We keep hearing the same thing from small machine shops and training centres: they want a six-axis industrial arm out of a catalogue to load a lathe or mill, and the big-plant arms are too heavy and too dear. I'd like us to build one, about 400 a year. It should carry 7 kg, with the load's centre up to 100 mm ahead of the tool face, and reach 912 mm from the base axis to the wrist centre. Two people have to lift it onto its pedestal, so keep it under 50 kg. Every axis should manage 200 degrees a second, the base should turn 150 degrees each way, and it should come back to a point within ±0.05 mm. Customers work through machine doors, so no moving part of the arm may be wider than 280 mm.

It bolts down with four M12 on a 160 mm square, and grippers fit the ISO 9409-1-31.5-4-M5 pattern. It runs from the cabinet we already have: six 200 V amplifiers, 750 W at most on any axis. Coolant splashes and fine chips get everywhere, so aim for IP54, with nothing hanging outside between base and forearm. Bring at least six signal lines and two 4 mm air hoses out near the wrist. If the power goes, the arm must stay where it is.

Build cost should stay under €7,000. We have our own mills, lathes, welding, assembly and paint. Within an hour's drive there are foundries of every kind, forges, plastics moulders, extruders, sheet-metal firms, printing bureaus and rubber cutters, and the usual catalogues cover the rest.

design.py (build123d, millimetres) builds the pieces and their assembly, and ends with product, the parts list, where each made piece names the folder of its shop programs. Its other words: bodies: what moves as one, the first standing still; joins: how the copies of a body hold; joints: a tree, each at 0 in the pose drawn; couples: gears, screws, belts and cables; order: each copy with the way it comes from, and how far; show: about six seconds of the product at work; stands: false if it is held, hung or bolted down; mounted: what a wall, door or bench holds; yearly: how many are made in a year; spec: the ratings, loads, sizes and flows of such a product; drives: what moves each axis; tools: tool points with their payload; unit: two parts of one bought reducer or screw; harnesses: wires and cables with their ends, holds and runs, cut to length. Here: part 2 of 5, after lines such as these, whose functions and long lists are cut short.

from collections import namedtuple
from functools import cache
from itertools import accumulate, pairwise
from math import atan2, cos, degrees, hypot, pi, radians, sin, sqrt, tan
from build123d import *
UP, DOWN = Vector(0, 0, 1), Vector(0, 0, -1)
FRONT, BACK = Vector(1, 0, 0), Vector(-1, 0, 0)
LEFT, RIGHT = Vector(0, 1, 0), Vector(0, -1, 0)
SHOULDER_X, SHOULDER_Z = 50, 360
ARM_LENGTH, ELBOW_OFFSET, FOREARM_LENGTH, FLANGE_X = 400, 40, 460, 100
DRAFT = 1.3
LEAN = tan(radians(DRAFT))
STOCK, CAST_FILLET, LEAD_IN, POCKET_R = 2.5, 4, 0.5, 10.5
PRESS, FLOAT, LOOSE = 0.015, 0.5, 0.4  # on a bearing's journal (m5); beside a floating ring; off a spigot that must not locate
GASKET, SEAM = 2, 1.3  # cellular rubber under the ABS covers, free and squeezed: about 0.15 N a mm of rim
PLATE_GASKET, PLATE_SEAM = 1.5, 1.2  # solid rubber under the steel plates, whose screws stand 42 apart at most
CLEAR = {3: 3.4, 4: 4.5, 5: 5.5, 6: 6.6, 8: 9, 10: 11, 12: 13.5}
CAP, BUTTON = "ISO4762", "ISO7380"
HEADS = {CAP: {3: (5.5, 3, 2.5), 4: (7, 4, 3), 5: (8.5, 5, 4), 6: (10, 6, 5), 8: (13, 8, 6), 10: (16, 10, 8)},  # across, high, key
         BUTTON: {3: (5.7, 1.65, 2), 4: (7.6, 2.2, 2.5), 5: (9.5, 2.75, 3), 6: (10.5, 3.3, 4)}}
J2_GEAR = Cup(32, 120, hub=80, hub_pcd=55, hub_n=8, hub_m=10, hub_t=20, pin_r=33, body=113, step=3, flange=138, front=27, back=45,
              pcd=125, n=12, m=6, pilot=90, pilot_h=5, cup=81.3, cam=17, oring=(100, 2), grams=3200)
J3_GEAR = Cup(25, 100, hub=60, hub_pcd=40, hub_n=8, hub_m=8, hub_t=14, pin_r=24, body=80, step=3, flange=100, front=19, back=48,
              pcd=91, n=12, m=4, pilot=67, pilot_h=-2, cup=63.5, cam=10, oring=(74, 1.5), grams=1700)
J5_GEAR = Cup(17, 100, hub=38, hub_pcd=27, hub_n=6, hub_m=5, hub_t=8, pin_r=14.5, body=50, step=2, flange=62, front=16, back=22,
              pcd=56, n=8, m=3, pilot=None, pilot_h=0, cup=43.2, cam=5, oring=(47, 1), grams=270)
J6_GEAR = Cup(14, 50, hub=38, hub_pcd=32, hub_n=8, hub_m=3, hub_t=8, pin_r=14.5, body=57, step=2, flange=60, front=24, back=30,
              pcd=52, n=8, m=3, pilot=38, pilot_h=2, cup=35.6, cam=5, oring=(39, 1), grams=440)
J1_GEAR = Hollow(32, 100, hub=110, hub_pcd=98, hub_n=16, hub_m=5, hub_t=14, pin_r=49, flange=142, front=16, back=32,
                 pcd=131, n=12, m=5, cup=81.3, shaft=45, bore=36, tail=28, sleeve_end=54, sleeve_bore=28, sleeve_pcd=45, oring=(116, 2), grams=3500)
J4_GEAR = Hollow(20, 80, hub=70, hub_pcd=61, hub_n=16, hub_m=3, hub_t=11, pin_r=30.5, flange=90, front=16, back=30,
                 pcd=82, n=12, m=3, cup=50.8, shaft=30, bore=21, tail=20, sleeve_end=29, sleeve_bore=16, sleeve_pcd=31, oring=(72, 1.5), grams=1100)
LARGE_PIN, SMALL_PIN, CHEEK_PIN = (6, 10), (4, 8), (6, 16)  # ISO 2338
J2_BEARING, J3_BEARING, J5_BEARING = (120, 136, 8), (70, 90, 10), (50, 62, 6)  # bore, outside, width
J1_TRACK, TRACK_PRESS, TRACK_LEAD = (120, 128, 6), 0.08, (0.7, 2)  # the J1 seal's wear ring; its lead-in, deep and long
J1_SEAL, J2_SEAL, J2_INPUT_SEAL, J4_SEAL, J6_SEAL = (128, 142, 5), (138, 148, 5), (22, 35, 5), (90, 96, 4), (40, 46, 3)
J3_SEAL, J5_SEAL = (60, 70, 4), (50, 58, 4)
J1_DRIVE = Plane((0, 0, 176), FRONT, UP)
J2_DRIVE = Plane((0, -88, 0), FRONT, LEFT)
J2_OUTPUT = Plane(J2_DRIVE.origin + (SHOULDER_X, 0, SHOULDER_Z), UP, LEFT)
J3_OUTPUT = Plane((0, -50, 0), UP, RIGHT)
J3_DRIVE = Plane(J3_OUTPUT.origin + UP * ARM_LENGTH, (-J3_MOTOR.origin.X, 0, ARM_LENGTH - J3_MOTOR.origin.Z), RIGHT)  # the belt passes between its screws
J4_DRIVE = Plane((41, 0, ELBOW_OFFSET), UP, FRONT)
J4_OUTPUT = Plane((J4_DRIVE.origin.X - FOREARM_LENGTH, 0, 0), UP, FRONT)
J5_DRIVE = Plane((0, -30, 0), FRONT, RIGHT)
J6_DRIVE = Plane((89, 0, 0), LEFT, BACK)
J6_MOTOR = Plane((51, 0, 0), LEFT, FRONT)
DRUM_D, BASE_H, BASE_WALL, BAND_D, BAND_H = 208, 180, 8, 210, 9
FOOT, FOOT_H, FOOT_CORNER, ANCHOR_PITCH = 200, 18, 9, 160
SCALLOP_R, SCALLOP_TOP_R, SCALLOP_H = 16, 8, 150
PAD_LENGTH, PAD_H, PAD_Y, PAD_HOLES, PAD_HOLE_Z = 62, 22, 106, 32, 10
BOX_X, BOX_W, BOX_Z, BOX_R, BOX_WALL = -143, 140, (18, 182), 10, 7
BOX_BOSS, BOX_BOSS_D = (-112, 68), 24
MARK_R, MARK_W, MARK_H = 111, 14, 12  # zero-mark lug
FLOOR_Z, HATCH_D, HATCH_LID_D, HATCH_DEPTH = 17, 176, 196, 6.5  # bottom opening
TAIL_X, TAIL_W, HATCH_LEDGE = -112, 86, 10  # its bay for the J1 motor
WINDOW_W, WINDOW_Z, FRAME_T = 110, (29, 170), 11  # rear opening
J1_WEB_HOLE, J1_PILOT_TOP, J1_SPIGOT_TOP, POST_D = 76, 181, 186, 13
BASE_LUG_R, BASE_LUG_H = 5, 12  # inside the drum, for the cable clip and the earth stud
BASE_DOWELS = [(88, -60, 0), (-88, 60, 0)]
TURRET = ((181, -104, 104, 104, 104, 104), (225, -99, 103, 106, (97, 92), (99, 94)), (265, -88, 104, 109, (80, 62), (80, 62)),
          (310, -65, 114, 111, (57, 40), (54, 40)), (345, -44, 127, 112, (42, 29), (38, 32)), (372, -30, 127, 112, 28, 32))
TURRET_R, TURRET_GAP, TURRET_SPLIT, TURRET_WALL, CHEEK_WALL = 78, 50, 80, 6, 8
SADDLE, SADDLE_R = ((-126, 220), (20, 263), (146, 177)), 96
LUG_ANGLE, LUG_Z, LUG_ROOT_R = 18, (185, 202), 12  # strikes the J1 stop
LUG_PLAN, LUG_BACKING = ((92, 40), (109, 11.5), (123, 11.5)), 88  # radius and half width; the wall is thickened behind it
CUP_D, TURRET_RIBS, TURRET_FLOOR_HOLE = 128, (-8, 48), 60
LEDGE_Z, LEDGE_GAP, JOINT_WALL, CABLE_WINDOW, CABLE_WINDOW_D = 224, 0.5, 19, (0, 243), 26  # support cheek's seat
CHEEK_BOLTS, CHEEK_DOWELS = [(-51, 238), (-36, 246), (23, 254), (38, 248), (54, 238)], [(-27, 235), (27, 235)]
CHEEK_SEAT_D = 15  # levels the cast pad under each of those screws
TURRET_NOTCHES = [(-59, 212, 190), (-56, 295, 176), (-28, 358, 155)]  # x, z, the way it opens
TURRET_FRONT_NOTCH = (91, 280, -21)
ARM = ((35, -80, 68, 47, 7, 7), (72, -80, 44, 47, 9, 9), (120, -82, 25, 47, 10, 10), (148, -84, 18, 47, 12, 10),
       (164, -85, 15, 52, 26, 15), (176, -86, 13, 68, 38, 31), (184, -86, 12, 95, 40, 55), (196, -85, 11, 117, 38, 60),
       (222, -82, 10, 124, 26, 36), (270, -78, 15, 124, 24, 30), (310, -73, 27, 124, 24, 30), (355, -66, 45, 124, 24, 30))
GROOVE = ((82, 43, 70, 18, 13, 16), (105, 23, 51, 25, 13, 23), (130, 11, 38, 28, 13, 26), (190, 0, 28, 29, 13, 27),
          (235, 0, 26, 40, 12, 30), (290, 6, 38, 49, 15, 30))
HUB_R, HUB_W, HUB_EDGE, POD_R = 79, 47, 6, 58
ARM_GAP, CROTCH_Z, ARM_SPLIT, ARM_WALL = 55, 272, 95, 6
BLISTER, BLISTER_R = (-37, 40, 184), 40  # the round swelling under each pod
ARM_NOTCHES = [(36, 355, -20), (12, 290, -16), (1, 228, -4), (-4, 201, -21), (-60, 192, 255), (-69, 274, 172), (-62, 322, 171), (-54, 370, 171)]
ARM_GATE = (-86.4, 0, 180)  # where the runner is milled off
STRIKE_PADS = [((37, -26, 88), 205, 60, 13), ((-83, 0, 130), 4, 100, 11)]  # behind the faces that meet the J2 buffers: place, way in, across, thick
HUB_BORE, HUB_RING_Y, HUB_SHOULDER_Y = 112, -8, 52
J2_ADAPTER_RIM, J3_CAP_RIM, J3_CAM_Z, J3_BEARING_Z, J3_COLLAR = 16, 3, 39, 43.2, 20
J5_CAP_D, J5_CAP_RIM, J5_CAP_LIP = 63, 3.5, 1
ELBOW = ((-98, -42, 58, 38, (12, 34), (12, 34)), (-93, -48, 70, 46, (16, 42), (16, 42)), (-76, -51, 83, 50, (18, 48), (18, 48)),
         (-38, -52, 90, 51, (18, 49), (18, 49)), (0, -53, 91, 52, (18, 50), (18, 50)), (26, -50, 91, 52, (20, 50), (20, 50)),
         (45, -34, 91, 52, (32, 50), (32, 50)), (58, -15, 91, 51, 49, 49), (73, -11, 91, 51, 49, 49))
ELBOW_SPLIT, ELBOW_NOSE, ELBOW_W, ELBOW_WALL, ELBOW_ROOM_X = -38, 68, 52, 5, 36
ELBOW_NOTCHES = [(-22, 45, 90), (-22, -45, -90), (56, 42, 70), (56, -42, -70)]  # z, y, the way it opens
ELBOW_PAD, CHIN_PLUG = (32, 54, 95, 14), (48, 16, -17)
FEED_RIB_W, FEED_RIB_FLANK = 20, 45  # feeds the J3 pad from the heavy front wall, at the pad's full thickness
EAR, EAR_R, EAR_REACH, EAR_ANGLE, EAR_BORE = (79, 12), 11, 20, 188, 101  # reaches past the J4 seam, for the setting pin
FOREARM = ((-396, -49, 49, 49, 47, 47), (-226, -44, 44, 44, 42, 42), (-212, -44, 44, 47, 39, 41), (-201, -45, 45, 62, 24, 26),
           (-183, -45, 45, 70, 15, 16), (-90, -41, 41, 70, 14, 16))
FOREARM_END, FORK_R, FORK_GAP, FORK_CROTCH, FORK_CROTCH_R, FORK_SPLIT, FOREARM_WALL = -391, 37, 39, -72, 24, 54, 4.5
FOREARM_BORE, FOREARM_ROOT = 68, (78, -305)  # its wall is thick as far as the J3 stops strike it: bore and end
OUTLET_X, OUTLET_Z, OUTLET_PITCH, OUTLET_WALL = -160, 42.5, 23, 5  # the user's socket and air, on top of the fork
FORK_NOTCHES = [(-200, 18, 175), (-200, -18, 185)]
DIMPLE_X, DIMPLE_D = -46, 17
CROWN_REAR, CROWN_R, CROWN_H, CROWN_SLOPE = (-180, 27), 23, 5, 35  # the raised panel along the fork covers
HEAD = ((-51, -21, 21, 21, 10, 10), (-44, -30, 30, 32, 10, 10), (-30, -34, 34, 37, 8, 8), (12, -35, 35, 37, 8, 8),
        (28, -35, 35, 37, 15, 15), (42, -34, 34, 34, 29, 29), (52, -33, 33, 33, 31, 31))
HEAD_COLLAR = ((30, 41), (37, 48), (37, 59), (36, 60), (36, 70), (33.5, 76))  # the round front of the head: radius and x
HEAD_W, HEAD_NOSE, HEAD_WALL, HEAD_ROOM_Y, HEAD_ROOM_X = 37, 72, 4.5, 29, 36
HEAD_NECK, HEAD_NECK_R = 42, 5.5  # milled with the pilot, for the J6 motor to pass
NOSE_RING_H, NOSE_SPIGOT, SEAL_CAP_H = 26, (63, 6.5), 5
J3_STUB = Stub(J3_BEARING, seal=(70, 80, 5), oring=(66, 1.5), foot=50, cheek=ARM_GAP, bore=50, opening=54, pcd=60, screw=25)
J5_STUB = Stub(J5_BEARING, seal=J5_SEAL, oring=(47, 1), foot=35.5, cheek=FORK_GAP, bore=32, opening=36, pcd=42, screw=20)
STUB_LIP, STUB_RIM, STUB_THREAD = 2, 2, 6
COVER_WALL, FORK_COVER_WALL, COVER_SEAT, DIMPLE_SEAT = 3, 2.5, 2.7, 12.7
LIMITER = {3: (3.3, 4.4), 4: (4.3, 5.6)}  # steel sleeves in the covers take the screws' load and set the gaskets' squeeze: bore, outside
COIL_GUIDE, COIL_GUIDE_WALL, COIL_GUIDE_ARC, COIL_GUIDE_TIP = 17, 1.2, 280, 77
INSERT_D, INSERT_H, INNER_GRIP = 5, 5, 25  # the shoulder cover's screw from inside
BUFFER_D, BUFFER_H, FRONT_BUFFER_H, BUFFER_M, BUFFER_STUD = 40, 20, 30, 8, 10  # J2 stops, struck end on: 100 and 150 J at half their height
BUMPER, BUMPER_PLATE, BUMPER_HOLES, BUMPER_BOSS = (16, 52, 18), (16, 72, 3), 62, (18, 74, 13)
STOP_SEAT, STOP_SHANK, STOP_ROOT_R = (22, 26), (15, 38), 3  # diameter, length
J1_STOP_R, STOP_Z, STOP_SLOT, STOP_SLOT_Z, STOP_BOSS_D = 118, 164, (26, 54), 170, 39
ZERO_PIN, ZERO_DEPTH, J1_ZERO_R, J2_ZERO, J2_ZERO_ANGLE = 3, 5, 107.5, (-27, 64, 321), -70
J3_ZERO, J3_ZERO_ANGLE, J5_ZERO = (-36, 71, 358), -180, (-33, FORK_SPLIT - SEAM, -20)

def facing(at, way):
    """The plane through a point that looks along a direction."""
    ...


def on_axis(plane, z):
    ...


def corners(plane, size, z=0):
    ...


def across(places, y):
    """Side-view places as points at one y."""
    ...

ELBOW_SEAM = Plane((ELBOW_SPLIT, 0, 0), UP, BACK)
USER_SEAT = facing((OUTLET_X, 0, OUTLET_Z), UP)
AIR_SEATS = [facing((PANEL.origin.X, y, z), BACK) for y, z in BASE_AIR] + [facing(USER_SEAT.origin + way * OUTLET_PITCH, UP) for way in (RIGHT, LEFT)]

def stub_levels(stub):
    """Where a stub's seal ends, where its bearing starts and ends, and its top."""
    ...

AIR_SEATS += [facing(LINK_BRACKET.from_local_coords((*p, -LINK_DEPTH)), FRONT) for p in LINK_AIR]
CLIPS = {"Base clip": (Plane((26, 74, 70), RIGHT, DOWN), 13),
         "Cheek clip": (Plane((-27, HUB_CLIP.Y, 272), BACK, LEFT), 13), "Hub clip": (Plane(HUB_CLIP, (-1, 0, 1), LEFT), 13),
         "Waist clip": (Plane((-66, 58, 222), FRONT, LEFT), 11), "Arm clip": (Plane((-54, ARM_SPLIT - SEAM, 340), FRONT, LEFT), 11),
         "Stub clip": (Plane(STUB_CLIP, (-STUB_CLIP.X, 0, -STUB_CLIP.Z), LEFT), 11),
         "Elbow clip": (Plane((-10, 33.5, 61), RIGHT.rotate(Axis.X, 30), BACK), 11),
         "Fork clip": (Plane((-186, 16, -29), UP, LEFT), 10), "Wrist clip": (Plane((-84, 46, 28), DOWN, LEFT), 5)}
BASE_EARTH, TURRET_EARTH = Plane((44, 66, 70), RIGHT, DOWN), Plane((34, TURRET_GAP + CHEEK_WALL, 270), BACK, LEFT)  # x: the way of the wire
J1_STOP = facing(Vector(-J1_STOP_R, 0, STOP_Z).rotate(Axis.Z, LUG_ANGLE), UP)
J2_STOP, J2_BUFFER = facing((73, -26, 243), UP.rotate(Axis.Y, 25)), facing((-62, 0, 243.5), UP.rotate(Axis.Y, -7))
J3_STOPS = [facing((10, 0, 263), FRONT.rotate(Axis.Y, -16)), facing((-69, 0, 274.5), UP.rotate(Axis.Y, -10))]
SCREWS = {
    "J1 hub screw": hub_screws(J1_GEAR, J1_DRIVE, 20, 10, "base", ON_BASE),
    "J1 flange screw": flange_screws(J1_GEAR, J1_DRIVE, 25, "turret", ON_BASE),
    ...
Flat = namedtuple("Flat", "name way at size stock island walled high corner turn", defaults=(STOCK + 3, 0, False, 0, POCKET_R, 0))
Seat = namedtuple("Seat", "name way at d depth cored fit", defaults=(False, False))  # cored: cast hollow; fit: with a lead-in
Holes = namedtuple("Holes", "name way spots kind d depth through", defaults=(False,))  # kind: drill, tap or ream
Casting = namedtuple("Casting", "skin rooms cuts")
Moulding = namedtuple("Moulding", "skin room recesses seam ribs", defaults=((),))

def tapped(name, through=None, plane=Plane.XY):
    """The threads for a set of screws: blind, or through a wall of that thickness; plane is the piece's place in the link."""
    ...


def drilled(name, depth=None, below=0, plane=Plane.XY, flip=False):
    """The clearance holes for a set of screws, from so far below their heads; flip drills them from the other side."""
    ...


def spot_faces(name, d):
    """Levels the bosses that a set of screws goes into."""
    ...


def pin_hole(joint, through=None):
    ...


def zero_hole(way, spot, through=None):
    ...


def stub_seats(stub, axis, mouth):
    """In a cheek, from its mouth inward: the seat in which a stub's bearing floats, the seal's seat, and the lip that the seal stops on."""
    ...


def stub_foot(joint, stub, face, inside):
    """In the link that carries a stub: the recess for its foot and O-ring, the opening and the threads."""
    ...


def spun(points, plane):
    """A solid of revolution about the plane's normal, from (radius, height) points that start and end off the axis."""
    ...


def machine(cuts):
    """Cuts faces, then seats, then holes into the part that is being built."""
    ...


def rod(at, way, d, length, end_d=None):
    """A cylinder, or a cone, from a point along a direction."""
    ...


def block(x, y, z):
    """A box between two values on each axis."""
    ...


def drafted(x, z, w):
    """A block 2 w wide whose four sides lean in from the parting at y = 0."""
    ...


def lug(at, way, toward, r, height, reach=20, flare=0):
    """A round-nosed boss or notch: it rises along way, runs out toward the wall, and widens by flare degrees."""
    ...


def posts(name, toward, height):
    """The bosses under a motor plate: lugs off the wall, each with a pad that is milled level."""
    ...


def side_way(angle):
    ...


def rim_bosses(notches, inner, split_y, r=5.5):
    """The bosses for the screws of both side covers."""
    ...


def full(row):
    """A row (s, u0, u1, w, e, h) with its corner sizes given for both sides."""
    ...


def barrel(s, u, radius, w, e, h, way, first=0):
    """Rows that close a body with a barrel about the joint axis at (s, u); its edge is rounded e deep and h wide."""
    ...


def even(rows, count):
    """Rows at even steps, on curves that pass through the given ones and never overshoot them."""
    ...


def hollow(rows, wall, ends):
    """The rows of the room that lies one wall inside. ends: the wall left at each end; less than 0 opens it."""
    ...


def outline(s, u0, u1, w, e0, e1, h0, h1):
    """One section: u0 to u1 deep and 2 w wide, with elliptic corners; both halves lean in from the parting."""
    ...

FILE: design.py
@cache
def body(rows, along, wall=0, ends=None):
    """A smooth solid through the rows, along "x" or "z"; with a wall, the room inside it."""
    rows = [full(r) for r in rows]
    if wall:
        rows = hollow(even(rows, 601), wall, ends or (wall, wall))
    length = sum(hypot(b[0] - a[0], max(abs(v - u) for u, v in zip(a[1:4], b[1:4]))) for a, b in pairwise(rows))
    plane = Plane.XZ if along == "x" else Plane.ZX
    return Solid.make_loft([plane * outline(*r) for r in even(rows, min(max(round(length / 11), 16), 56))])


TURRET_ROWS = ((TURRET[0][0] - 6, *TURRET[0][1:]), *TURRET, *barrel(SHOULDER_Z, SHOULDER_X, TURRET_R, TURRET[-1][3], 26, 32, 1, first=30))
ARM_ROWS = (*barrel(0, 0, HUB_R, HUB_W, HUB_EDGE, HUB_EDGE, -1), *ARM, *barrel(ARM_LENGTH, 0, POD_R, *ARM[-1][3:], 1))
FOREARM_ROWS = (*FOREARM, *barrel(0, 0, FORK_R, *FOREARM[-1][3:], 1))
ALL = (-600, 600)


def between_covers(split_y):
    """The slab that a casting fills between its two side covers, with stock."""
    return block(ALL, (-split_y + SEAM - STOCK, split_y - SEAM + STOCK), ALL)


def finished(casting):
    with BuildPart() as piece:
        add(casting.skin)
        for room in casting.rooms:
            add(room, mode=Mode.SUBTRACT)
        machine(casting.cuts)
    return piece.part


# ---------------------------------------------------------------- castings
def scallops(wall=0):
    return [rod(p, UP, 2 * (SCALLOP_R + wall), SCALLOP_H, 2 * (SCALLOP_TOP_R + wall)) for p in corners(Plane.XY, (ANCHOR_PITCH, ANCHOR_PITCH), FOOT_H - 6)]


def stop_boss():
    """Holds the J1 stop pin in the corner between the box's roof and its side wall."""
    foot, top = on_axis(J1_STOP, -STOP_SEAT[1] - 4.5), BOX_Z[1] - STOP_Z
    with BuildPart() as boss:
        with BuildSketch(J1_STOP):
            RectangleRounded(STOP_SLOT[0] + 10, STOP_SLOT[1] + 14, POCKET_R + 2, LUG_ANGLE)
        extrude(amount=top)
        add(lug(foot, UP, RIGHT, STOP_BOSS_D / 2, BOX_Z[1] - foot.Z, reach=10))
        add(rod(foot + LEFT.rotate(Axis.Z, LUG_ANGLE) * 10, UP, STOP_BOSS_D - 11, BOX_Z[1] - foot.Z))
    return boss.part


@cache
def base_casting():
    low, high, rear = -2 * STOCK, BASE_H + 2 * STOCK, BOX_X + PLATE_SEAM
    web = J1_DRIVE.origin.Z - SCREWS["J1 hub screw"].grip
    box_mid, box_h = sum(BOX_Z) / 2, BOX_Z[1] - BOX_Z[0]
    with BuildPart() as skin:
        with BuildSketch(Plane.YZ):
            with Locations((0, box_mid)):
                RectangleRounded(BOX_W, box_h + 3, BOX_R)
        extrude(amount=BOX_X - 2 * STOCK)
        add(drafted(ALL, (BOX_Z[0] - 1.3, BOX_Z[1] + 1.3), DRUM_D), mode=Mode.INTERSECT)
        add(spun([(DRUM_D / 2, low), (DRUM_D / 2, BASE_H - BAND_H - 1), (BAND_D / 2, BASE_H - BAND_H), (BAND_D / 2, high)], Plane.XY))
        with BuildSketch(Plane.XY.offset(low)):  # the motor's bay
            with Locations((TAIL_X + 16, 0)):
                RectangleRounded(60, TAIL_W + 28, 14)
        extrude(amount=BOX_Z[0] + 2 - low)
        add(scallops(), mode=Mode.SUBTRACT)
        add(drafted((rear - STOCK - 1.5, DRUM_D), (low, high), DRUM_D), mode=Mode.INTERSECT)
        with BuildPart():  # foot
            with BuildSketch(Plane.XY.offset(low)):
                chamfer(Rectangle(FOOT + 3, FOOT).vertices(), FOOT_CORNER)
            extrude(amount=FOOT_H - low)
            add(drafted((-FOOT / 2 - 1, FOOT / 2 + 1), (low, FOOT_H), FOOT), mode=Mode.INTERSECT)
        add(drafted((-PAD_LENGTH / 2 - 2, PAD_LENGTH / 2 + 2), (low, PAD_H), PAD_Y))
        add(drafted((DRUM_D / 2 - 4, MARK_R), (BASE_H - MARK_H, BASE_H - 0.5), MARK_W / 2))
        add([rod((BOX_BOSS[0], way.Y * (BOX_W / 2 - 1), BOX_BOSS[1]), way, BOX_BOSS_D + 2, 3, BOX_BOSS_D - 2) for way in (LEFT, RIGHT)])
        add(rod((0, 0, BASE_H), UP, J1_TRACK[0] + 2 * STOCK, 20) & drafted(ALL, (0, J1_SPIGOT_TOP + STOCK + 1.5), DRUM_D))
    with BuildPart() as room:
        add(rod((0, 0, FLOOR_Z), UP, DRUM_D - 2 * BASE_WALL, BASE_H - BASE_WALL - FLOOR_Z))
        fillet(room.edges().sort_by(Axis.Z)[-1], CAST_FILLET)
        with BuildSketch(Plane.YZ.offset(rear + FRAME_T)):
            with Locations((0, box_mid - 1)):
                RectangleRounded(BOX_W - 2 * BOX_WALL, box_h - 2 * BOX_WALL - 1, CAST_FILLET)
        extrude(amount=70)
        add(drafted((BOX_X - 30, BOX_X + 20), WINDOW_Z, WINDOW_W / 2))
        with BuildPart():  # bottom opening
            add(rod((0, 0, -40), UP, HATCH_D, 70))
            add(drafted((TAIL_X - 1, 0), (-40, 30), TAIL_W / 2))
            add(drafted(ALL, (-30, 100), DRUM_D), mode=Mode.INTERSECT)
        add(rod((0, 0, web - STOCK), UP, J1_GEAR.hub + 10, 12, J1_GEAR.hub + 40), mode=Mode.SUBTRACT)
        add(spun([(J1_WEB_HOLE / 2, web - 10), (J1_WEB_HOLE / 2, BASE_H + 35), (1, BASE_H + 45)], Plane.XY))
        add(scallops(BASE_WALL - 2), mode=Mode.SUBTRACT)
        add([rod(p + DOWN * STOCK, UP, POST_D, 40) for p in tapped("J1 plate screw").spots], mode=Mode.SUBTRACT)
        add(stop_boss(), mode=Mode.SUBTRACT)
        add([lug(p, UP, LEFT, BASE_LUG_R, BASE_LUG_H, reach=26) for p in (CLIPS["Base clip"][0].origin, BASE_EARTH.origin)], mode=Mode.SUBTRACT)
    cuts = [
        Flat("foot", DOWN, Vector(-12, 0, 0), (250, 230)),
        Seat("bottom plate recess", DOWN, Vector(), HATCH_LID_D, HATCH_DEPTH, cored=HATCH_D),
        Flat("bay recess", DOWN, Vector(TAIL_X - HATCH_LEDGE + 30, 0, HATCH_DEPTH), (60, TAIL_W + 2 * HATCH_LEDGE), HATCH_DEPTH + 1, walled=True),
        Seat("under the web", DOWN, Vector(0, 0, web - STOCK), J1_GEAR.hub - 2, STOCK, cored=J1_WEB_HOLE),
        *spot_faces("J1 plate screw", 22),
        Holes("anchor bolts M12", DOWN, corners(Plane.XY, (ANCHOR_PITCH, ANCHOR_PITCH)), "drill", CLEAR[12], FOOT_H, True),
        Holes("floor dowels", DOWN, [Vector(p) for p in BASE_DOWELS], "ream", 8, 8),
        tapped("Bottom plate screw"), tapped("J1 plate screw"), tapped("Base clip screw"), tapped("Base earth screw"),
        Flat("spigot top", UP, Vector(0, 0, J1_SPIGOT_TOP), (150, 150)),
        Flat("deck and wear ring seat", UP, Vector(0, 0, BASE_H), BAND_D + 1, 7, island=J1_TRACK[0] + TRACK_PRESS, high=J1_SPIGOT_TOP - BASE_H),
        Seat("relief, as the wear ring closes the spigot", UP, UP * J1_SPIGOT_TOP, J1_GEAR.hub + 3, J1_SPIGOT_TOP - J1_PILOT_TOP, J1_GEAR.hub - 2 * STOCK),
        Seat("J1 hub pilot", UP, UP * J1_PILOT_TOP, J1_GEAR.hub, J1_PILOT_TOP - J1_DRIVE.origin.Z, True, True),
        Flat("slot for the bent stop pin", UP, on_axis(J1_STOP, STOP_SLOT_Z - STOP_Z), STOP_SLOT, high - STOP_SLOT_Z, walled=True, turn=LUG_ANGLE),
        Seat("stop pin's well", UP, on_axis(J1_STOP, STOP_SLOT_Z - STOP_Z), STOP_SEAT[0] + 2.5, STOP_SLOT_Z - STOP_Z),
        Seat("stop pin's seat", UP, J1_STOP.origin, STOP_SEAT[0], STOP_SEAT[1], fit=True),
        drilled("J1 hub screw", flip=True), pin_hole("J1"), zero_hole(UP, (J1_ZERO_R, 0, BASE_H), MARK_H),
        Flat("rear face", BACK, Vector(rear, 0, box_mid), (box_h + 20, BOX_W + 20)),
        tapped("Connector plate screw"),
        *(Holes("transport bracket", way, across([(-PAD_HOLES / 2, PAD_HOLE_Z), (PAD_HOLES / 2, PAD_HOLE_Z)], way.Y * PAD_Y), "tap", 6, 9) for way in (LEFT, RIGHT)),
    ]
    return Casting(skin.part, [room.part], cuts)


def make_base():
    return finished(base_casting())


def trough(right, left, drop=0):
    """The space between the turret's cheeks, over a saddle that falls to the front and the rear."""
    def section(x, z):
        floor = [(x, y, z - drop + SADDLE_R - sqrt(SADDLE_R ** 2 - y * y)) for y in (right, 0, left)]
        top = SHOULDER_Z + TURRET_R + 30
        return Wire([Edge.make_three_point_arc(*floor), *Wire.make_polygon([floor[2], (x, left, top), (x, right, top), floor[0]], close=False).edges()])
    return Solid.make_loft([section(*p) for p in SADDLE], ruled=True)


def above(z, y, lean):
    """All that lies left of y and above a plane through z that rises by lean toward the left."""
    return Solid.extrude(Face(Wire.make_polygon([(-200, y, z), (-200, y + 100, z + 100 * lean), (-200, y + 100, 600), (-200, y, 600)])), FRONT * 400)


def stop_lug():
    with BuildPart() as tooth:
        with BuildSketch(Plane.XY.offset(LUG_Z[0]).rotated((0, 0, LUG_ANGLE))) as plan:
            Polygon(*((r, -half) for r, half in LUG_PLAN), *LUG_PLAN[::-1], align=None)
            fillet(plan.vertices().group_by(Axis.X)[1], LUG_ROOT_R)
            fillet(plan.vertices().group_by(Axis.X)[-1], CAST_FILLET + 1)
        extrude(amount=LUG_Z[1] - LUG_Z[0])
        fillet([e for e in tooth.edges().filter_by(Plane.XY) if e.length < LUG_PLAN[0][1]], CAST_FILLET)
    return tooth.part


@cache
def turret_casting():
    foot, face, axis = TURRET[0][0], TURRET_SPLIT - SEAM, Vector(SHOULDER_X, 0, SHOULDER_Z)
    floor, inner = J1_DRIVE.origin.Z + J1_GEAR.back, axis + RIGHT * TURRET_GAP
    hub_depth = -J2_OUTPUT.origin.Y - TURRET_GAP
    cup_end = -J2_OUTPUT.origin.Y + SCREWS["J2 hub screw"].grip
    cup = rod(axis + RIGHT * 70, RIGHT, CUP_D + 1, cup_end + STOCK - 70, CUP_D - 2)
    with BuildPart() as skin:
        add(body(TURRET_ROWS, "z"))
        add(between_covers(TURRET_SPLIT) & drafted(ALL, (foot - STOCK - 2, 600), 200), mode=Mode.INTERSECT)
        add(above(LEDGE_Z + STOCK, TURRET_GAP + STOCK, -LEAN), mode=Mode.SUBTRACT)
        add(cup)
        add(stop_lug())
    gap = trough(-TURRET_GAP, TURRET_GAP + STOCK) & drafted((SADDLE[0][0] + 1, SADDLE[-1][0] - 1), (0, SHOULDER_Z + TURRET_R + 25), 200)
    with BuildPart() as room:
        add(body(TURRET_ROWS, "z", TURRET_WALL))
        add(drafted(ALL, (foot + TURRET_WALL, 600), 200), mode=Mode.INTERSECT)
        add(trough(-TURRET_GAP - CHEEK_WALL, TURRET_GAP, TURRET_WALL + 1), mode=Mode.SUBTRACT)
        add(above(LEDGE_Z - TURRET_WALL, TURRET_GAP - JOINT_WALL, -LEAN), mode=Mode.SUBTRACT)
        ring = J1_GEAR.flange / 2 + TURRET_WALL
        add(spun([(ring, foot), (ring, floor + 15), (J1_GEAR.pcd / 2 - 7, floor + 15), (J1_GEAR.pcd / 2 - 14, floor + 8)], Plane.XY), mode=Mode.SUBTRACT)
        add([rod(inner, RIGHT, 2 * TURRET_R - 2, 25), cup], mode=Mode.SUBTRACT)
        add([block((x - 3, x + 3), (-74, -TURRET_GAP), (foot, SHOULDER_Z)) for x in TURRET_RIBS], mode=Mode.SUBTRACT)
        add(rim_bosses([*TURRET_NOTCHES, TURRET_FRONT_NOTCH], TURRET_GAP + 2, TURRET_SPLIT, 6.5), mode=Mode.SUBTRACT)
        add([rod(seat.origin, -seat.z_dir, 24, 26 + more) for seat, more in ((J2_BUFFER, 0), (J2_STOP, 4))], mode=Mode.SUBTRACT)
        add(block((LUG_BACKING, 200), (-60, 60), (foot, LUG_Z[1] + 20)).rotate(Axis.Z, LUG_ANGLE), mode=Mode.SUBTRACT)
        add(rod((0, 0, floor - 10), UP, TURRET_FLOOR_HOLE, 22))
    cuts = [
        Flat("underside", DOWN, Vector(0, 0, foot), (230, 190)),
        Seat("J1 flange pilot", DOWN, Vector(0, 0, foot), J1_GEAR.flange, floor - foot, True, True),
        tapped("J1 flange screw"), zero_hole(DOWN, Vector(J1_ZERO_R, 0, LUG_Z[0]).rotate(Axis.Z, LUG_ANGLE), LUG_Z[1] - LUG_Z[0]),
        Flat("cup end", RIGHT, axis + RIGHT * cup_end, (CUP_D + 10, CUP_D + 10)),
        Flat("right cover face", RIGHT, axis + RIGHT * face, (270, 390), island=CUP_D + 2, walled=True),
        drilled("J2 hub screw"), tapped("Right shoulder screw"), drilled("Inner shoulder screw", SCREWS["Inner shoulder screw"].grip - SEAM, flip=True),
        Flat("left cover face", LEFT, Vector(0, face, (foot + LEDGE_Z) / 2), (170, 70)),
        Flat("support cheek seat", LEFT, Vector(0, TURRET_GAP, LEDGE_Z + 30), (230, 60), face - TURRET_GAP + 1, walled=True),
        Seat("cable window", LEFT, *across([CABLE_WINDOW], TURRET_GAP), CABLE_WINDOW_D, JOINT_WALL + 1, True, True),
        Seat("J2 seal seat", LEFT, inner, J2_SEAL[1], J2_SEAL[2], True, True),
        Seat("room for the J2 flange", LEFT, inner, J2_GEAR.flange + 3, 19, True),
        Seat("room for the J2 bearing", LEFT, inner, J2_GEAR.body + 3, hub_depth - 2, True),
        Seat("J2 hub pilot", LEFT, inner + RIGHT * (hub_depth - 2), J2_GEAR.hub, 2, fit=True),
        Seat("inner screw's head", LEFT, *across([TURRET_FRONT_NOTCH], -TURRET_GAP), 8, TURRET_SPLIT - TURRET_GAP - SCREWS["Inner shoulder screw"].grip),
        tapped("Cheek screw"), tapped("Left shoulder screw")._replace(spots=tapped("Left shoulder screw").spots[:1]),
        Holes("cheek dowels", LEFT, across(CHEEK_DOWELS, TURRET_GAP), "ream", CHEEK_PIN[0], 9),
        pin_hole("J2"), *(Holes("buffer", seat.z_dir, [seat.origin], "tap", BUFFER_M, BUFFER_STUD + 2) for seat in (J2_BUFFER, J2_STOP)),
    ]
    pedestals = [rod(J2_BUFFER.origin, -J2_BUFFER.z_dir, BUFFER_D + 1, 12, BUFFER_D + 5), lug(J2_STOP.origin, -J2_STOP.z_dir, RIGHT, BUFFER_D / 2 + 0.5, 24, reach=6)]
    return Casting(skin.part, [gap - pedestals, room.part], cuts)


def make_turret():
    return finished(turret_casting())


@cache
def support_cheek_casting():
    """The left cheek is bolted on, so that the arm can go in with its reducer.

    Its dowels only guide it on: it centres itself on the J2 bearing, and so on the reducer's axis, before it is screwed tight
    """
    face, axis, wall_y = TURRET_SPLIT - SEAM, Vector(SHOULDER_X, TURRET_GAP, SHOULDER_Z), TURRET_GAP + CHEEK_WALL
    seat, pads = HUB_SHOULDER_Y + J2_BEARING[2] + FLOAT - TURRET_GAP, across(CHEEK_BOLTS, wall_y + STOCK)
    with BuildPart() as skin:
        add(body(TURRET_ROWS, "z"))
        add(between_covers(TURRET_SPLIT) & above(LEDGE_Z + LEDGE_GAP, TURRET_GAP - STOCK, LEAN), mode=Mode.INTERSECT)
    with BuildPart() as room:
        add(body(TURRET_ROWS, "z", TURRET_WALL))
        add(above(LEDGE_Z + 5, wall_y, LEAN), mode=Mode.INTERSECT)
        add(rod(axis, LEFT, 2 * TURRET_R + 4, seat + 3, 2 * TURRET_R - 6), mode=Mode.SUBTRACT)
        add(rim_bosses([*TURRET_NOTCHES[1:], TURRET_FRONT_NOTCH], TURRET_GAP, TURRET_SPLIT, 6.5), mode=Mode.SUBTRACT)
        add([rod(CLIPS["Cheek clip"][0].origin, RIGHT, 9, 18, 11), rod(J2_ZERO, RIGHT, 11, 8, 13)], mode=Mode.SUBTRACT)
        add([rod(p, RIGHT, CHEEK_SEAT_D - 1, STOCK + 1) for p in pads], mode=Mode.SUBTRACT)
    cuts = [
        Flat("inner face", RIGHT, Vector(15, TURRET_GAP, 330), (250, 240)),
        Seat("J2 bearing seat", RIGHT, axis, J2_BEARING[1], seat, True, True),
        Seat("opening", RIGHT, axis, J2_BEARING[1] - 5, seat + 4, True),
        Seat("cable window", RIGHT, *across([CABLE_WINDOW], TURRET_GAP), CABLE_WINDOW_D, CHEEK_WALL + 0.5, fit=True),
        drilled("Cheek screw", flip=True),
        Holes("cheek dowels", RIGHT, across(CHEEK_DOWELS, TURRET_GAP), "drill", CHEEK_PIN[0] + LOOSE, CHEEK_WALL, True),
        zero_hole(RIGHT, (J2_ZERO[0], TURRET_GAP, J2_ZERO[2]), CHEEK_WALL),
        Flat("cover face", LEFT, Vector(15, face, 330), (250, 240)),
        *(Seat("screw seat", LEFT, p, CHEEK_SEAT_D, STOCK) for p in pads),
        tapped("Left shoulder screw")._replace(spots=tapped("Left shoulder screw").spots[1:]),
        tapped("Turret bracket screw", CHEEK_WALL + STOCK), tapped("Turret earth screw", CHEEK_WALL + STOCK), tapped("Cheek clip screw"), tapped("J2 zero plug"),
    ]
    return Casting(skin.part, [room.part], cuts)


def make_support_cheek():
    return finished(support_cheek_casting())


def make_cheek_sealant():
    """Fills the slit between the support cheek and the turret's ledge, which would pass under the cover's gasket"""
    with BuildPart() as bead:
        add(block(ALL, (TURRET_GAP, TURRET_SPLIT - SEAM), (LEDGE_Z, LEDGE_Z + STOCK)))
        add(above(LEDGE_Z + LEDGE_GAP, TURRET_GAP - STOCK, LEAN), mode=Mode.SUBTRACT)
        add(body(TURRET_ROWS, "z"), mode=Mode.INTERSECT)
    return bead.part

@cache
def upper_arm_casting():
    face, elbow, spigot_end = ARM_SPLIT - SEAM, UP * ARM_LENGTH, HUB_SHOULDER_Y + J2_BEARING[2]
    shoulder, flange_y = on_axis(J2_DRIVE, J2_GEAR.back + J2_ADAPTER_RIM).Y, -on_axis(J3_DRIVE, J3_GEAR.front).Y
    zero = Vector(J2_ZERO[0] - SHOULDER_X, HUB_W, J2_ZERO[2] - SHOULDER_Z).rotate(Axis.Y, -J2_ZERO_ANGLE)
    ring_y, low_boss = stub_levels(J3_STUB)[2], tapped("J3 plate screw").spots[0]
    blisters = [Plane((BLISTER[0], side * BLISTER[1], BLISTER[2]), UP, FRONT) for side in (1, -1)]
    front_boss, rear_boss = (extrude(seat * Rectangle(*BUMPER_BOSS[:2]), -BUMPER_BOSS[2], taper=-20) for seat in J3_STOPS)
    with BuildPart() as skin:
        add(body(ARM_ROWS, "z"))
        with Locations(blisters):
            Sphere(BLISTER_R)
        add(between_covers(ARM_SPLIT), mode=Mode.INTERSECT)
        add(rod((0, HUB_W - 5, 0), LEFT, J2_BEARING[0] + 2 * STOCK + 1, spigot_end + STOCK - HUB_W + 5, J2_BEARING[0] + 2 * STOCK))
        add(rod(Vector(ARM_GATE) + FRONT * 3, BACK, 26, 5, 16))
    with BuildPart() as gap:
        add(drafted((-105, 85), (CROTCH_Z, ARM_LENGTH + POD_R + 25), ARM_GAP))
        fillet([e for e in gap.edges().filter_by(Axis.X) if e.center().Z < CROTCH_Z + 5 and abs(e.center().Y) > 1], CAST_FILLET)
    with BuildPart() as room:
        add(body(ARM_ROWS, "z", ARM_WALL))
        with Locations(blisters):
            Sphere(BLISTER_R - ARM_WALL)
        add(body(tuple((s, u0 - ARM_WALL, u1 + ARM_WALL, w + ARM_WALL, e + ARM_WALL, h + ARM_WALL) for s, u0, u1, w, e, h in GROOVE), "z"), mode=Mode.SUBTRACT)
        add(block(ALL, (-ARM_GAP - ARM_WALL, ARM_GAP + ARM_WALL), (CROTCH_Z - 5, 600)), mode=Mode.SUBTRACT)
        add(rod((0, HUB_RING_Y, 0), RIGHT, 2 * HUB_R - 4, HUB_W), mode=Mode.SUBTRACT)
        add(rod(elbow + RIGHT * ARM_GAP, RIGHT, 2 * POD_R - 4, face + STOCK - ARM_GAP), mode=Mode.SUBTRACT)
        add(rod(elbow + LEFT * ARM_GAP, LEFT, 2 * POD_R - 4, ring_y - ARM_GAP), mode=Mode.SUBTRACT)
        for pad, pad_angle, pad_d, pad_t in STRIKE_PADS:
            add(rod(Vector(pad) - side_way(pad_angle) * 4, side_way(pad_angle), pad_d + 10, pad_t + 4, pad_d - 10), mode=Mode.SUBTRACT)
        add([*rim_bosses(ARM_NOTCHES, ARM_GAP + 3, ARM_SPLIT), front_boss], mode=Mode.SUBTRACT)
        add([rod(p + RIGHT * STOCK, LEFT, 10, 28) for p in tapped("J3 plate screw").spots[1:]], mode=Mode.SUBTRACT)
        add(lug(low_boss + RIGHT * STOCK, LEFT, DOWN, 5, 17), mode=Mode.SUBTRACT)
        add([lug(CLIPS["Waist clip"][0].origin, RIGHT, BACK, 5, 12), lug(CLIPS["Arm clip"][0].origin + LEFT * STOCK, RIGHT, BACK, 5, 12 + STOCK)], mode=Mode.SUBTRACT)
        add([rod(Vector(J3_ZERO) + LEFT * STOCK, RIGHT, 10, 16, 13), rod(zero, RIGHT, 12, ZERO_DEPTH + 4, 8)], mode=Mode.SUBTRACT)
    cuts = [
        Flat("right cover face", RIGHT, Vector(-12, -face, 320), (160, 300)),
        Seat("J2 flange pilot", RIGHT, RIGHT * HUB_W, J2_GEAR.flange, HUB_W + shoulder, True, True),
        Seat("room for the J2 motor", RIGHT, LEFT * shoulder, HUB_BORE - 2, HUB_RING_Y - shoulder + 1, True),
        Seat("room for the J3 flange", RIGHT, elbow + RIGHT * face, J3_GEAR.flange + 1, face - flange_y, True),
        Seat("J3 pilot", RIGHT, elbow + RIGHT * flange_y, J3_GEAR.body, flange_y - ARM_GAP + 1, True, True),
        Seat("boss face", RIGHT, Vector(low_boss.X, -face, low_boss.Z), 17, face + low_boss.Y), *spot_faces("J3 plate screw", 12)[1:],
        tapped("J2 flange screw"), tapped("J3 flange screw"), tapped("J3 plate screw"), tapped("Right arm screw"),
        Flat("left cover face", LEFT, Vector(-12, face, 320), (160, 300)),
        Flat("spigot end", LEFT, LEFT * spigot_end, (140, 140)),
        Flat("J2 bearing spigot", LEFT, LEFT * HUB_SHOULDER_Y, J2_BEARING[0] + 42, J2_BEARING[2] + 1, island=J2_BEARING[0] + PRESS, high=J2_BEARING[2]),
        Seat("cable way", LEFT, LEFT * spigot_end, HUB_BORE, spigot_end - HUB_W + ARM_WALL + 1, True, True),
        *stub_seats(J3_STUB, elbow, ring_y), *spot_faces("J3 zero plug", 12),
        tapped("Waist clip screw"), tapped("Arm clip screw"), tapped("Left arm screw"), tapped("J3 zero plug"),
        zero_hole(LEFT, zero), zero_hole(LEFT, J3_ZERO, J3_ZERO[1] - ARM_GAP),
        tapped("Front bumper screw"), tapped("Rear bumper screw", 8.5),
        Flat("the gate's stub", BACK, Vector(ARM_GATE), (30, 30)),
    ]
    return Casting(skin.part, [body(GROOVE, "z") - front_boss, gap.part - rear_boss, room.part], cuts)


def make_upper_arm():
    return finished(upper_arm_casting())


@cache
def elbow_housing_casting():
    face, nose = ELBOW_SPLIT + SEAM, Vector(ELBOW_NOSE, 0, ELBOW_OFFSET)
    web, j3_web = on_axis(J4_DRIVE, -SCREWS["J4 hub screw"].grip), on_axis(J3_OUTPUT, -SCREWS["J3 hub screw"].grip)
    heads, shoulder = on_axis(J4_DRIVE, J4_GEAR.front - 5), J3_STUB.foot - STUB_THREAD - 1
    zero, ear = Vector(J3_ZERO[0], ELBOW_W, J3_ZERO[2] - ARM_LENGTH).rotate(Axis.Y, -J3_ZERO_ANGLE), EAR[0] + EAR_R + 2 - ELBOW_NOSE
    with BuildPart() as skin:
        add(body(ELBOW, "x"))
        add(rod(LEFT * ELBOW_W, RIGHT, J3_STUB.seal[0] + 2, 3, J3_STUB.seal[0] + 6))
        add(drafted((face - STOCK - 1, ELBOW_NOSE - 0.3), ALL, 100), mode=Mode.INTERSECT)
        add(rod(nose + BACK * 4, FRONT, EAR_BORE - 1, 10) & drafted((0, ELBOW_NOSE + STOCK + 1), ALL, 100))
        add(lug(*across([EAR], 0), RIGHT, side_way(EAR_ANGLE), EAR_R + LEAN * ELBOW_W, ELBOW_W, EAR_REACH, -DRAFT))
        add(drafted(ELBOW_PAD[:2], (ELBOW_PAD[2] - 10, ELBOW_PAD[2]), ELBOW_PAD[3]))
    with BuildPart() as room:
        add(body(ELBOW, "x", ELBOW_WALL))
        add(drafted((face - 40, ELBOW_ROOM_X), ALL, 100), mode=Mode.INTERSECT)
        add(rod(web + BACK * STOCK, FRONT, J4_GEAR.hub - 3, 10), mode=Mode.SUBTRACT)
        add([rod(j3_web + LEFT * STOCK, RIGHT, 52, 10, 72), rod(LEFT * shoulder, LEFT, J3_STUB.pcd + 7, 9, 72)], mode=Mode.SUBTRACT)
        add(lug(j3_web + LEFT * STOCK, RIGHT, FRONT, FEED_RIB_W / 2, 10, ELBOW_ROOM_X, FEED_RIB_FLANK), mode=Mode.SUBTRACT)
        add(posts("J4 plate screw", lambda p: (0, p.Y, min(p.Z, 0)), 30), mode=Mode.SUBTRACT)
        add(lug(CLIPS["Elbow clip"][0].origin, FRONT, -CLIPS["Elbow clip"][0].x_dir, 5, 12), mode=Mode.SUBTRACT)
        add(posts("Elbow earth screw", lambda p: (0, p.Y, p.Z - ELBOW_OFFSET), 11), mode=Mode.SUBTRACT)
        add([lug((face - STOCK, y, z), FRONT, (0, sin(radians(a)), cos(radians(a))), 5, 16) for z, y, a in ELBOW_NOTCHES], mode=Mode.SUBTRACT)
    cuts = [
        Flat("cap face", BACK, Vector(face, 0, 19), (165, 125)),
        Seat("behind the J4 web", BACK, web + BACK * STOCK, J4_GEAR.hub - 2, STOCK, cored=46),
        *spot_faces("J4 plate screw", 12), *spot_faces("Elbow earth screw", 12),
        tapped("Elbow cap screw"), tapped("J4 plate screw"), tapped("Elbow clip screw"), tapped("Elbow earth screw"),
        Seat("nose", FRONT, nose + FRONT * ear, EAR_BORE, ear, cored=J4_GEAR.hub - 2 * STOCK),
        Seat("J4 seal seat", FRONT, nose, J4_SEAL[1], J4_SEAL[2], True, True),
        Seat("room for the J4 flange", FRONT, nose, J4_GEAR.flange + 2, ELBOW_NOSE - heads.X, True),
        Seat("J4 hub pilot", FRONT, heads, J4_GEAR.hub, heads.X - J4_DRIVE.origin.X, True, True),
        Seat("way for the pulley", FRONT, J4_DRIVE.origin, 51, SCREWS["J4 hub screw"].grip + STOCK + 1, True),
        Seat("plug seat", FRONT, Vector(CHIN_PLUG) + FRONT * 14, 12, 14),
        drilled("J4 hub screw", flip=True), pin_hole("J4"), tapped("Leak test plug", CHIN_PLUG[0] - ELBOW_ROOM_X + 1),
        Seat("J3 hub pilot", RIGHT, RIGHT * ELBOW_W, J3_GEAR.hub, ELBOW_W + J3_OUTPUT.origin.Y, fit=True),
        drilled("J3 hub screw", flip=True), pin_hole("J3"), zero_hole(RIGHT, *across([EAR], -ELBOW_W), 14),
        *stub_foot("J3", J3_STUB, ELBOW_W, shoulder),
        Seat("inside the J3 web", LEFT, j3_web + LEFT * STOCK, J3_STUB.opening - 0.5, STOCK),
        zero_hole(LEFT, zero),
        Holes("accessory pad", UP, [Vector(sum(ELBOW_PAD[:2]) / 2, y, ELBOW_PAD[2]) for y in (-8, 8)], "tap", 4, 7),
    ]
    return Casting(skin.part, [room.part], cuts)


def make_elbow_housing():
    return finished(elbow_housing_casting())


def fork_gap(wall=0):
    with BuildPart() as gap:
        with BuildSketch():
            with Locations((FORK_CROTCH + 100, 0)):
                RectangleRounded(200 + 2 * wall, 2 * (FORK_GAP + wall), FORK_CROTCH_R + wall)
        extrude(amount=70, both=True)
        add(drafted((-200, FORK_R + 22), (-62, 62), 100), mode=Mode.INTERSECT)
    return gap.part


@cache
def forearm_casting():
    face, end, flange_y = FORK_SPLIT - SEAM, FRONT * FOREARM_END, -on_axis(J5_DRIVE, J5_GEAR.front).Y
    pilot_depth, (root_d, root_x) = on_axis(J4_OUTPUT, J4_GEAR.back).X - FOREARM_END, FOREARM_ROOT
    zero, outlets = Vector(EAR[0] - FOREARM_LENGTH, -38, EAR[1] - ELBOW_OFFSET), ((USER_SEAT, 12), (AIR_SEATS[2], 10), (AIR_SEATS[3], 10))
    with BuildPart() as skin:
        add(body(FOREARM_ROWS, "x"))
        add(between_covers(FORK_SPLIT) & drafted((FOREARM_END - STOCK - 1, 600), ALL, 100), mode=Mode.INTERSECT)
    with BuildPart() as room:
        add(body(FOREARM_ROWS, "x", FOREARM_WALL, (19, FOREARM_WALL)))
        add(spun([(root_d / 2, FOREARM_END), (root_d / 2, root_x), (root_d, root_x + 100), (root_d + 20, 100)], Plane.YZ), mode=Mode.INTERSECT)
        add(fork_gap(FOREARM_WALL), mode=Mode.SUBTRACT)
        for way in (LEFT, RIGHT):
            height = face + STOCK - FORK_GAP
            add([rod(way * FORK_GAP, way, 2 * FORK_R - 3, height), rod(way * FORK_GAP + FRONT * DIMPLE_X, way, 12, height)], mode=Mode.SUBTRACT)
        add([*rim_bosses(FORK_NOTCHES, FORK_GAP, FORK_SPLIT, 5), rod(Vector(J5_ZERO) + LEFT * STOCK, RIGHT, 10, height)], mode=Mode.SUBTRACT)
        add(posts("J5 plate screw", lambda p: (0, 0, p.Z), 12), mode=Mode.SUBTRACT)
        add([lug(CLIPS[name][0].origin, RIGHT, -CLIPS[name][0].x_dir, 5, 12) for name in ("Fork clip", "Wrist clip")], mode=Mode.SUBTRACT)
        add(posts("Forearm earth screw", lambda p: DOWN, 11), mode=Mode.SUBTRACT)
        add(block((OUTLET_X - 12, OUTLET_X + 12), (-OUTLET_PITCH - 12, OUTLET_PITCH + 12), (OUTLET_Z - OUTLET_WALL, OUTLET_Z)), mode=Mode.SUBTRACT)
    cuts = [
        Flat("right cover face", RIGHT, Vector(-85, -face, 0), (270, 110)),
        Seat("room for the J5 flange", RIGHT, RIGHT * face, J5_CAP_D, face - flange_y, True, True),
        Seat("J5 pilot", RIGHT, RIGHT * flange_y, J5_GEAR.body, flange_y - FORK_GAP + 1, True, True),
        *spot_faces("J5 plate screw", 12),
        tapped("J5 flange screw", flange_y - FORK_GAP), tapped("J5 plate screw"), tapped("Right fork screw"), tapped("Right dimple screw"),
        Flat("left cover face", LEFT, Vector(-85, face, 0), (270, 110)),
        *stub_seats(J5_STUB, Vector(), face), tapped("J5 zero plug"), tapped("Left fork screw"), tapped("Left dimple screw"),
        tapped("Fork clip screw"), tapped("Wrist clip screw"), *spot_faces("Forearm earth screw", 12), tapped("Forearm earth screw"),
        Seat("setting pin's land", RIGHT, zero + RIGHT * 5, 7, 5), zero_hole(RIGHT, zero), zero_hole(LEFT, J5_ZERO, face - FORK_GAP),
        *(Seat("outlet's face", UP, on_axis(seat, 3), m + 9, 3) for seat, m in outlets),
        *(Holes("outlet", UP, [seat.origin], "drill", m + 0.3, OUTLET_WALL, True) for seat, m in outlets),
        Flat("J4 end", BACK, end, (120, 120)),
        Seat("J4 flange pilot", BACK, end, J4_GEAR.flange, pilot_depth, FOREARM_BORE - 2 * STOCK, True),
        Seat("cable way", BACK, end, FOREARM_BORE, 16, True),
        tapped("J4 flange screw"),
    ]
    return Casting(skin.part, [fork_gap(), room.part], cuts)


def make_forearm():
    return finished(forearm_casting())


@cache
def wrist_head_casting():
    nose, mouth, web = FRONT * HEAD_NOSE, on_axis(J6_DRIVE, J6_GEAR.front + FLOAT), on_axis(J5_DRIVE, -SCREWS["J5 hub screw"].grip)
    with BuildPart() as skin:
        add(body(HEAD, "x"))
        add(spun(HEAD_COLLAR, Plane.YZ))
        add(drafted((HEAD[0][0] + 1.5, HEAD_NOSE + STOCK), (-60, 60), 60), mode=Mode.INTERSECT)
    with BuildPart() as room:
        add(body(HEAD, "x", HEAD_WALL, (HEAD_WALL + 2, HEAD_WALL)))
        add(block((-100, HEAD_ROOM_X), (web.Y + 1.5, HEAD_ROOM_Y), ALL), mode=Mode.INTERSECT)
        with BuildSketch(Plane.YZ.offset(HEAD_ROOM_X - 5)):
            RectangleRounded(HEAD_NECK - 2 * STOCK, HEAD_NECK - 2 * STOCK, CAST_FILLET)
        extrude(amount=HEAD_NOSE - HEAD_ROOM_X)
    cuts = [
        Flat("nose", FRONT, nose, (90, 90)),
        Seat("nose ring's seat", FRONT, nose, NOSE_SPIGOT[0], HEAD_NOSE - mouth.X, True, True),
        Seat("J6 pilot", FRONT, mouth, J6_GEAR.flange, mouth.X - J6_MOTOR.origin.X, True, True),
        Flat("neck", FRONT, FRONT * (HEAD_ROOM_X - 1), (HEAD_NECK, HEAD_NECK), J6_MOTOR.origin.X - HEAD_ROOM_X + 2, walled=True, corner=HEAD_NECK_R),
        tapped("J6 flange screw"),
        Seat("J5 seal seat", RIGHT, RIGHT * HEAD_W, J5_SEAL[1], J5_SEAL[2], J5_GEAR.body + 2 - 2 * STOCK, True),
        Seat("room for the J5 bearing", RIGHT, RIGHT * HEAD_W, J5_GEAR.body + 2, HEAD_W + J5_DRIVE.origin.Y - 1.5, True),
        Seat("J5 hub pilot", RIGHT, on_axis(J5_DRIVE, 1.5), J5_GEAR.hub, 1.5, fit=True),
        drilled("J5 hub screw", flip=True), pin_hole("J5", SCREWS["J5 hub screw"].grip + 1.5),
        *stub_foot("J5", J5_STUB, HEAD_W, HEAD_ROOM_Y),
        Seat("inside the J5 web", LEFT, web + LEFT * 1.5, J5_STUB.opening, 1.5),
        zero_hole(LEFT, (J5_ZERO[0], HEAD_W, J5_ZERO[2])),
    ]
    return Casting(skin.part, [room.part], cuts)


def make_wrist_head():
    return finished(wrist_head_casting())


# ---------------------------------------------------------------- covers and gaskets
def cover(rows, along, wall, seam, notches, m, height):
    """What a link's skin has beyond a seam, with a notch and a seat for each screw: (point on the seam, way out)."""
    r, way = HEADS[CAP][m][0] / 2 + 0.6, seam.z_dir
    with BuildPart() as skin:
        add(body(rows, along))
        split(bisect_by=seam)
    with BuildPart() as room:
        add(body(rows, along, wall))
        split(bisect_by=seam.offset(-1))
        add([lug(p - way * 2, way, out, r + wall - 0.7, height, flare=1) for p, out in notches], mode=Mode.SUBTRACT)
    recesses = [lug(p + way * COVER_SEAT, way, out, r, height, flare=1) + rod(p - way, way, LIMITER[m][1], COVER_SEAT + 2) for p, out in notches]
    return Moulding(skin.part, room.part, recesses, seam)


def side_cover(rows, along, wall, split_y, way, notches, m):
    places = [(Vector(x, way.Y * split_y, z), side_way(angle)) for x, z, angle in notches]
    return cover(rows, along, wall, facing(way * split_y, way), places, m, 36)


def moulded(moulding):
    with BuildPart() as piece:
        add(moulding.skin)
        add(moulding.room, mode=Mode.SUBTRACT)
        add(moulding.recesses, mode=Mode.SUBTRACT)
        for rib in moulding.ribs:
            add(rib)
    return piece.part


def shoulder_cover(way, notches):
    foot = TURRET[0][0] - LEAN * TURRET_SPLIT
    shell = side_cover(TURRET_ROWS, "z", COVER_WALL, TURRET_SPLIT, way, notches, 4)
    return shell._replace(skin=shell.skin & drafted(ALL, (foot, 600), 200), room=shell.room & drafted(ALL, (foot + COVER_WALL, 600), 200))


@cache
def right_shoulder_cover_moulding():
    """Smooth in front: its fourth screw comes from inside, into an insert"""
    shell, (at,) = shoulder_cover(RIGHT, TURRET_NOTCHES), across([TURRET_FRONT_NOTCH], -TURRET_SPLIT)
    with BuildPart() as room:
        add(shell.room)
        add(lug(at, RIGHT, side_way(TURRET_FRONT_NOTCH[2]), 4.5, 30, flare=1), mode=Mode.SUBTRACT)
        add(rod(at + LEFT * 0.5, RIGHT, INSERT_D, INSERT_H + 1.3))
    return shell._replace(room=room.part)


@cache
def left_shoulder_cover_moulding():
    return shoulder_cover(LEFT, [*TURRET_NOTCHES, TURRET_FRONT_NOTCH])


@cache
def right_arm_cover_moulding():
    return side_cover(ARM_ROWS, "z", COVER_WALL, ARM_SPLIT, RIGHT, ARM_NOTCHES, 4)


@cache
def left_arm_cover_moulding():
    shell = side_cover(ARM_ROWS, "z", COVER_WALL, ARM_SPLIT, LEFT, ARM_NOTCHES, 4)
    with BuildPart() as guide:
        with BuildSketch(facing((0, COIL_GUIDE_TIP, ARM_LENGTH), LEFT)):
            with BuildLine(mode=Mode.PRIVATE):
                middle = CenterArc((0, 0), (COIL_GUIDE - COIL_GUIDE_WALL) / 2, 180, COIL_GUIDE_ARC)
            SlotArc(middle.edge(), COIL_GUIDE_WALL)
        extrude(amount=ARM[-1][3] - COVER_WALL / 2 - COIL_GUIDE_TIP, taper=-0.6)
    return shell._replace(ribs=[guide.part])


def fork_crown(wall=0):
    """The raised panel of a fork cover, from 2 mm under the cover's face; with a wall, the room inside it."""
    (rear, half), slope = CROWN_REAR, radians(CROWN_SLOPE)
    with BuildPart() as crown:
        with BuildSketch(Plane.XZ.offset(FOREARM[-1][3] - wall - 2)) as plan:
            Polygon((rear, half), (rear, -half), (CROWN_R, -CROWN_R), (CROWN_R, CROWN_R), align=None)
            fillet(plan.vertices().group_by(Axis.X)[-1], CROWN_R - 1)
            fillet(plan.vertices().group_by(Axis.X)[0], CROWN_R / 2)
            offset(amount=(wall + 2) * tan(slope) - wall / cos(slope))
        extrude(amount=CROWN_H + 2, taper=CROWN_SLOPE)
    return crown.part


@cache
def fork_cover_moulding():
    shell, at = side_cover(FOREARM_ROWS, "x", FORK_COVER_WALL, FORK_SPLIT, RIGHT, FORK_NOTCHES, 3), facing((DIMPLE_X, -FORK_SPLIT, 0), RIGHT)
    top, r, hole = FOREARM[-1][3] + CROWN_H - FORK_SPLIT + 1, DIMPLE_D / 2, LIMITER[4][1] / 2
    dimple = spun([(hole, -1), (hole, DIMPLE_SEAT), (r - 4, DIMPLE_SEAT), (r + 0.5, top)], at)
    boss = spun([(4.8, -2), (5.1, DIMPLE_SEAT - 3.5), (r + 3, top)], at)
    return Moulding(shell.skin + fork_crown(), shell.room + fork_crown(FORK_COVER_WALL) - boss, [*shell.recesses, dimple], shell.seam)


@cache
def elbow_cap_moulding():
    places = [(ELBOW_SEAM.from_local_coords((z, y)), Vector(0, sin(radians(a)), cos(radians(a)))) for z, y, a in ELBOW_NOTCHES]
    return cover(ELBOW, "x", COVER_WALL, ELBOW_SEAM, places, 4, 64)


def make_right_shoulder_cover():
    return moulded(right_shoulder_cover_moulding())


def make_left_shoulder_cover():
    return moulded(left_shoulder_cover_moulding())


def make_right_arm_cover():
    return moulded(right_arm_cover_moulding())


def make_left_arm_cover():
    return moulded(left_arm_cover_moulding())


def make_fork_cover():
    return moulded(fork_cover_moulding())


def make_elbow_cap():
    return moulded(elbow_cap_moulding())


def rim_gasket(skin, room, seam, places):
    """A flat gasket on the rim of a casting, with an eye at each screw: (u, v, the way out) in the seam's plane."""
    eye = LIMITER[4][1] + 0.2
    with BuildPart() as gasket:
        with BuildSketch():
            add(seam.to_local_coords(skin & Face.make_rect(2000, 2000, seam)))
            with BuildSketch(mode=Mode.SUBTRACT):
                add(seam.to_local_coords(room & Face.make_rect(2000, 2000, seam)))
                for u, v, angle in places:
                    with Locations(Pos(u, v) * Rot(0, 0, angle) * Pos(20, 0)):
                        SlotCenterToCenter(40, eye + 6.2, mode=Mode.SUBTRACT)
            with Locations([p[:2] for p in places]):
                Circle(eye / 2, mode=Mode.SUBTRACT)
        extrude(amount=GASKET)
    return gasket.part


def make_shoulder_gasket():
    skin = body(TURRET_ROWS, "z") & block(ALL, ALL, (TURRET[0][0], 600))
    room = body(TURRET_ROWS, "z", TURRET_WALL) & block(ALL, ALL, (TURRET[0][0] + TURRET_WALL, 600))
    return rim_gasket(skin, room, Plane.XZ.offset(TURRET_SPLIT), [*TURRET_NOTCHES, TURRET_FRONT_NOTCH])


def make_arm_gasket():
    return rim_gasket(body(ARM_ROWS, "z"), body(ARM_ROWS, "z", ARM_WALL - 1), Plane.XZ.offset(ARM_SPLIT), ARM_NOTCHES)


def make_fork_gasket():
    return rim_gasket(body(FOREARM_ROWS, "x"), body(FOREARM_ROWS, "x", FOREARM_WALL - 0.5), Plane.XZ.offset(FORK_SPLIT), [*FORK_NOTCHES, (DIMPLE_X, 0, -90)])


def make_elbow_gasket():
    return rim_gasket(body(ELBOW, "x"), body(ELBOW, "x", ELBOW_WALL), ELBOW_SEAM, ELBOW_NOTCHES)
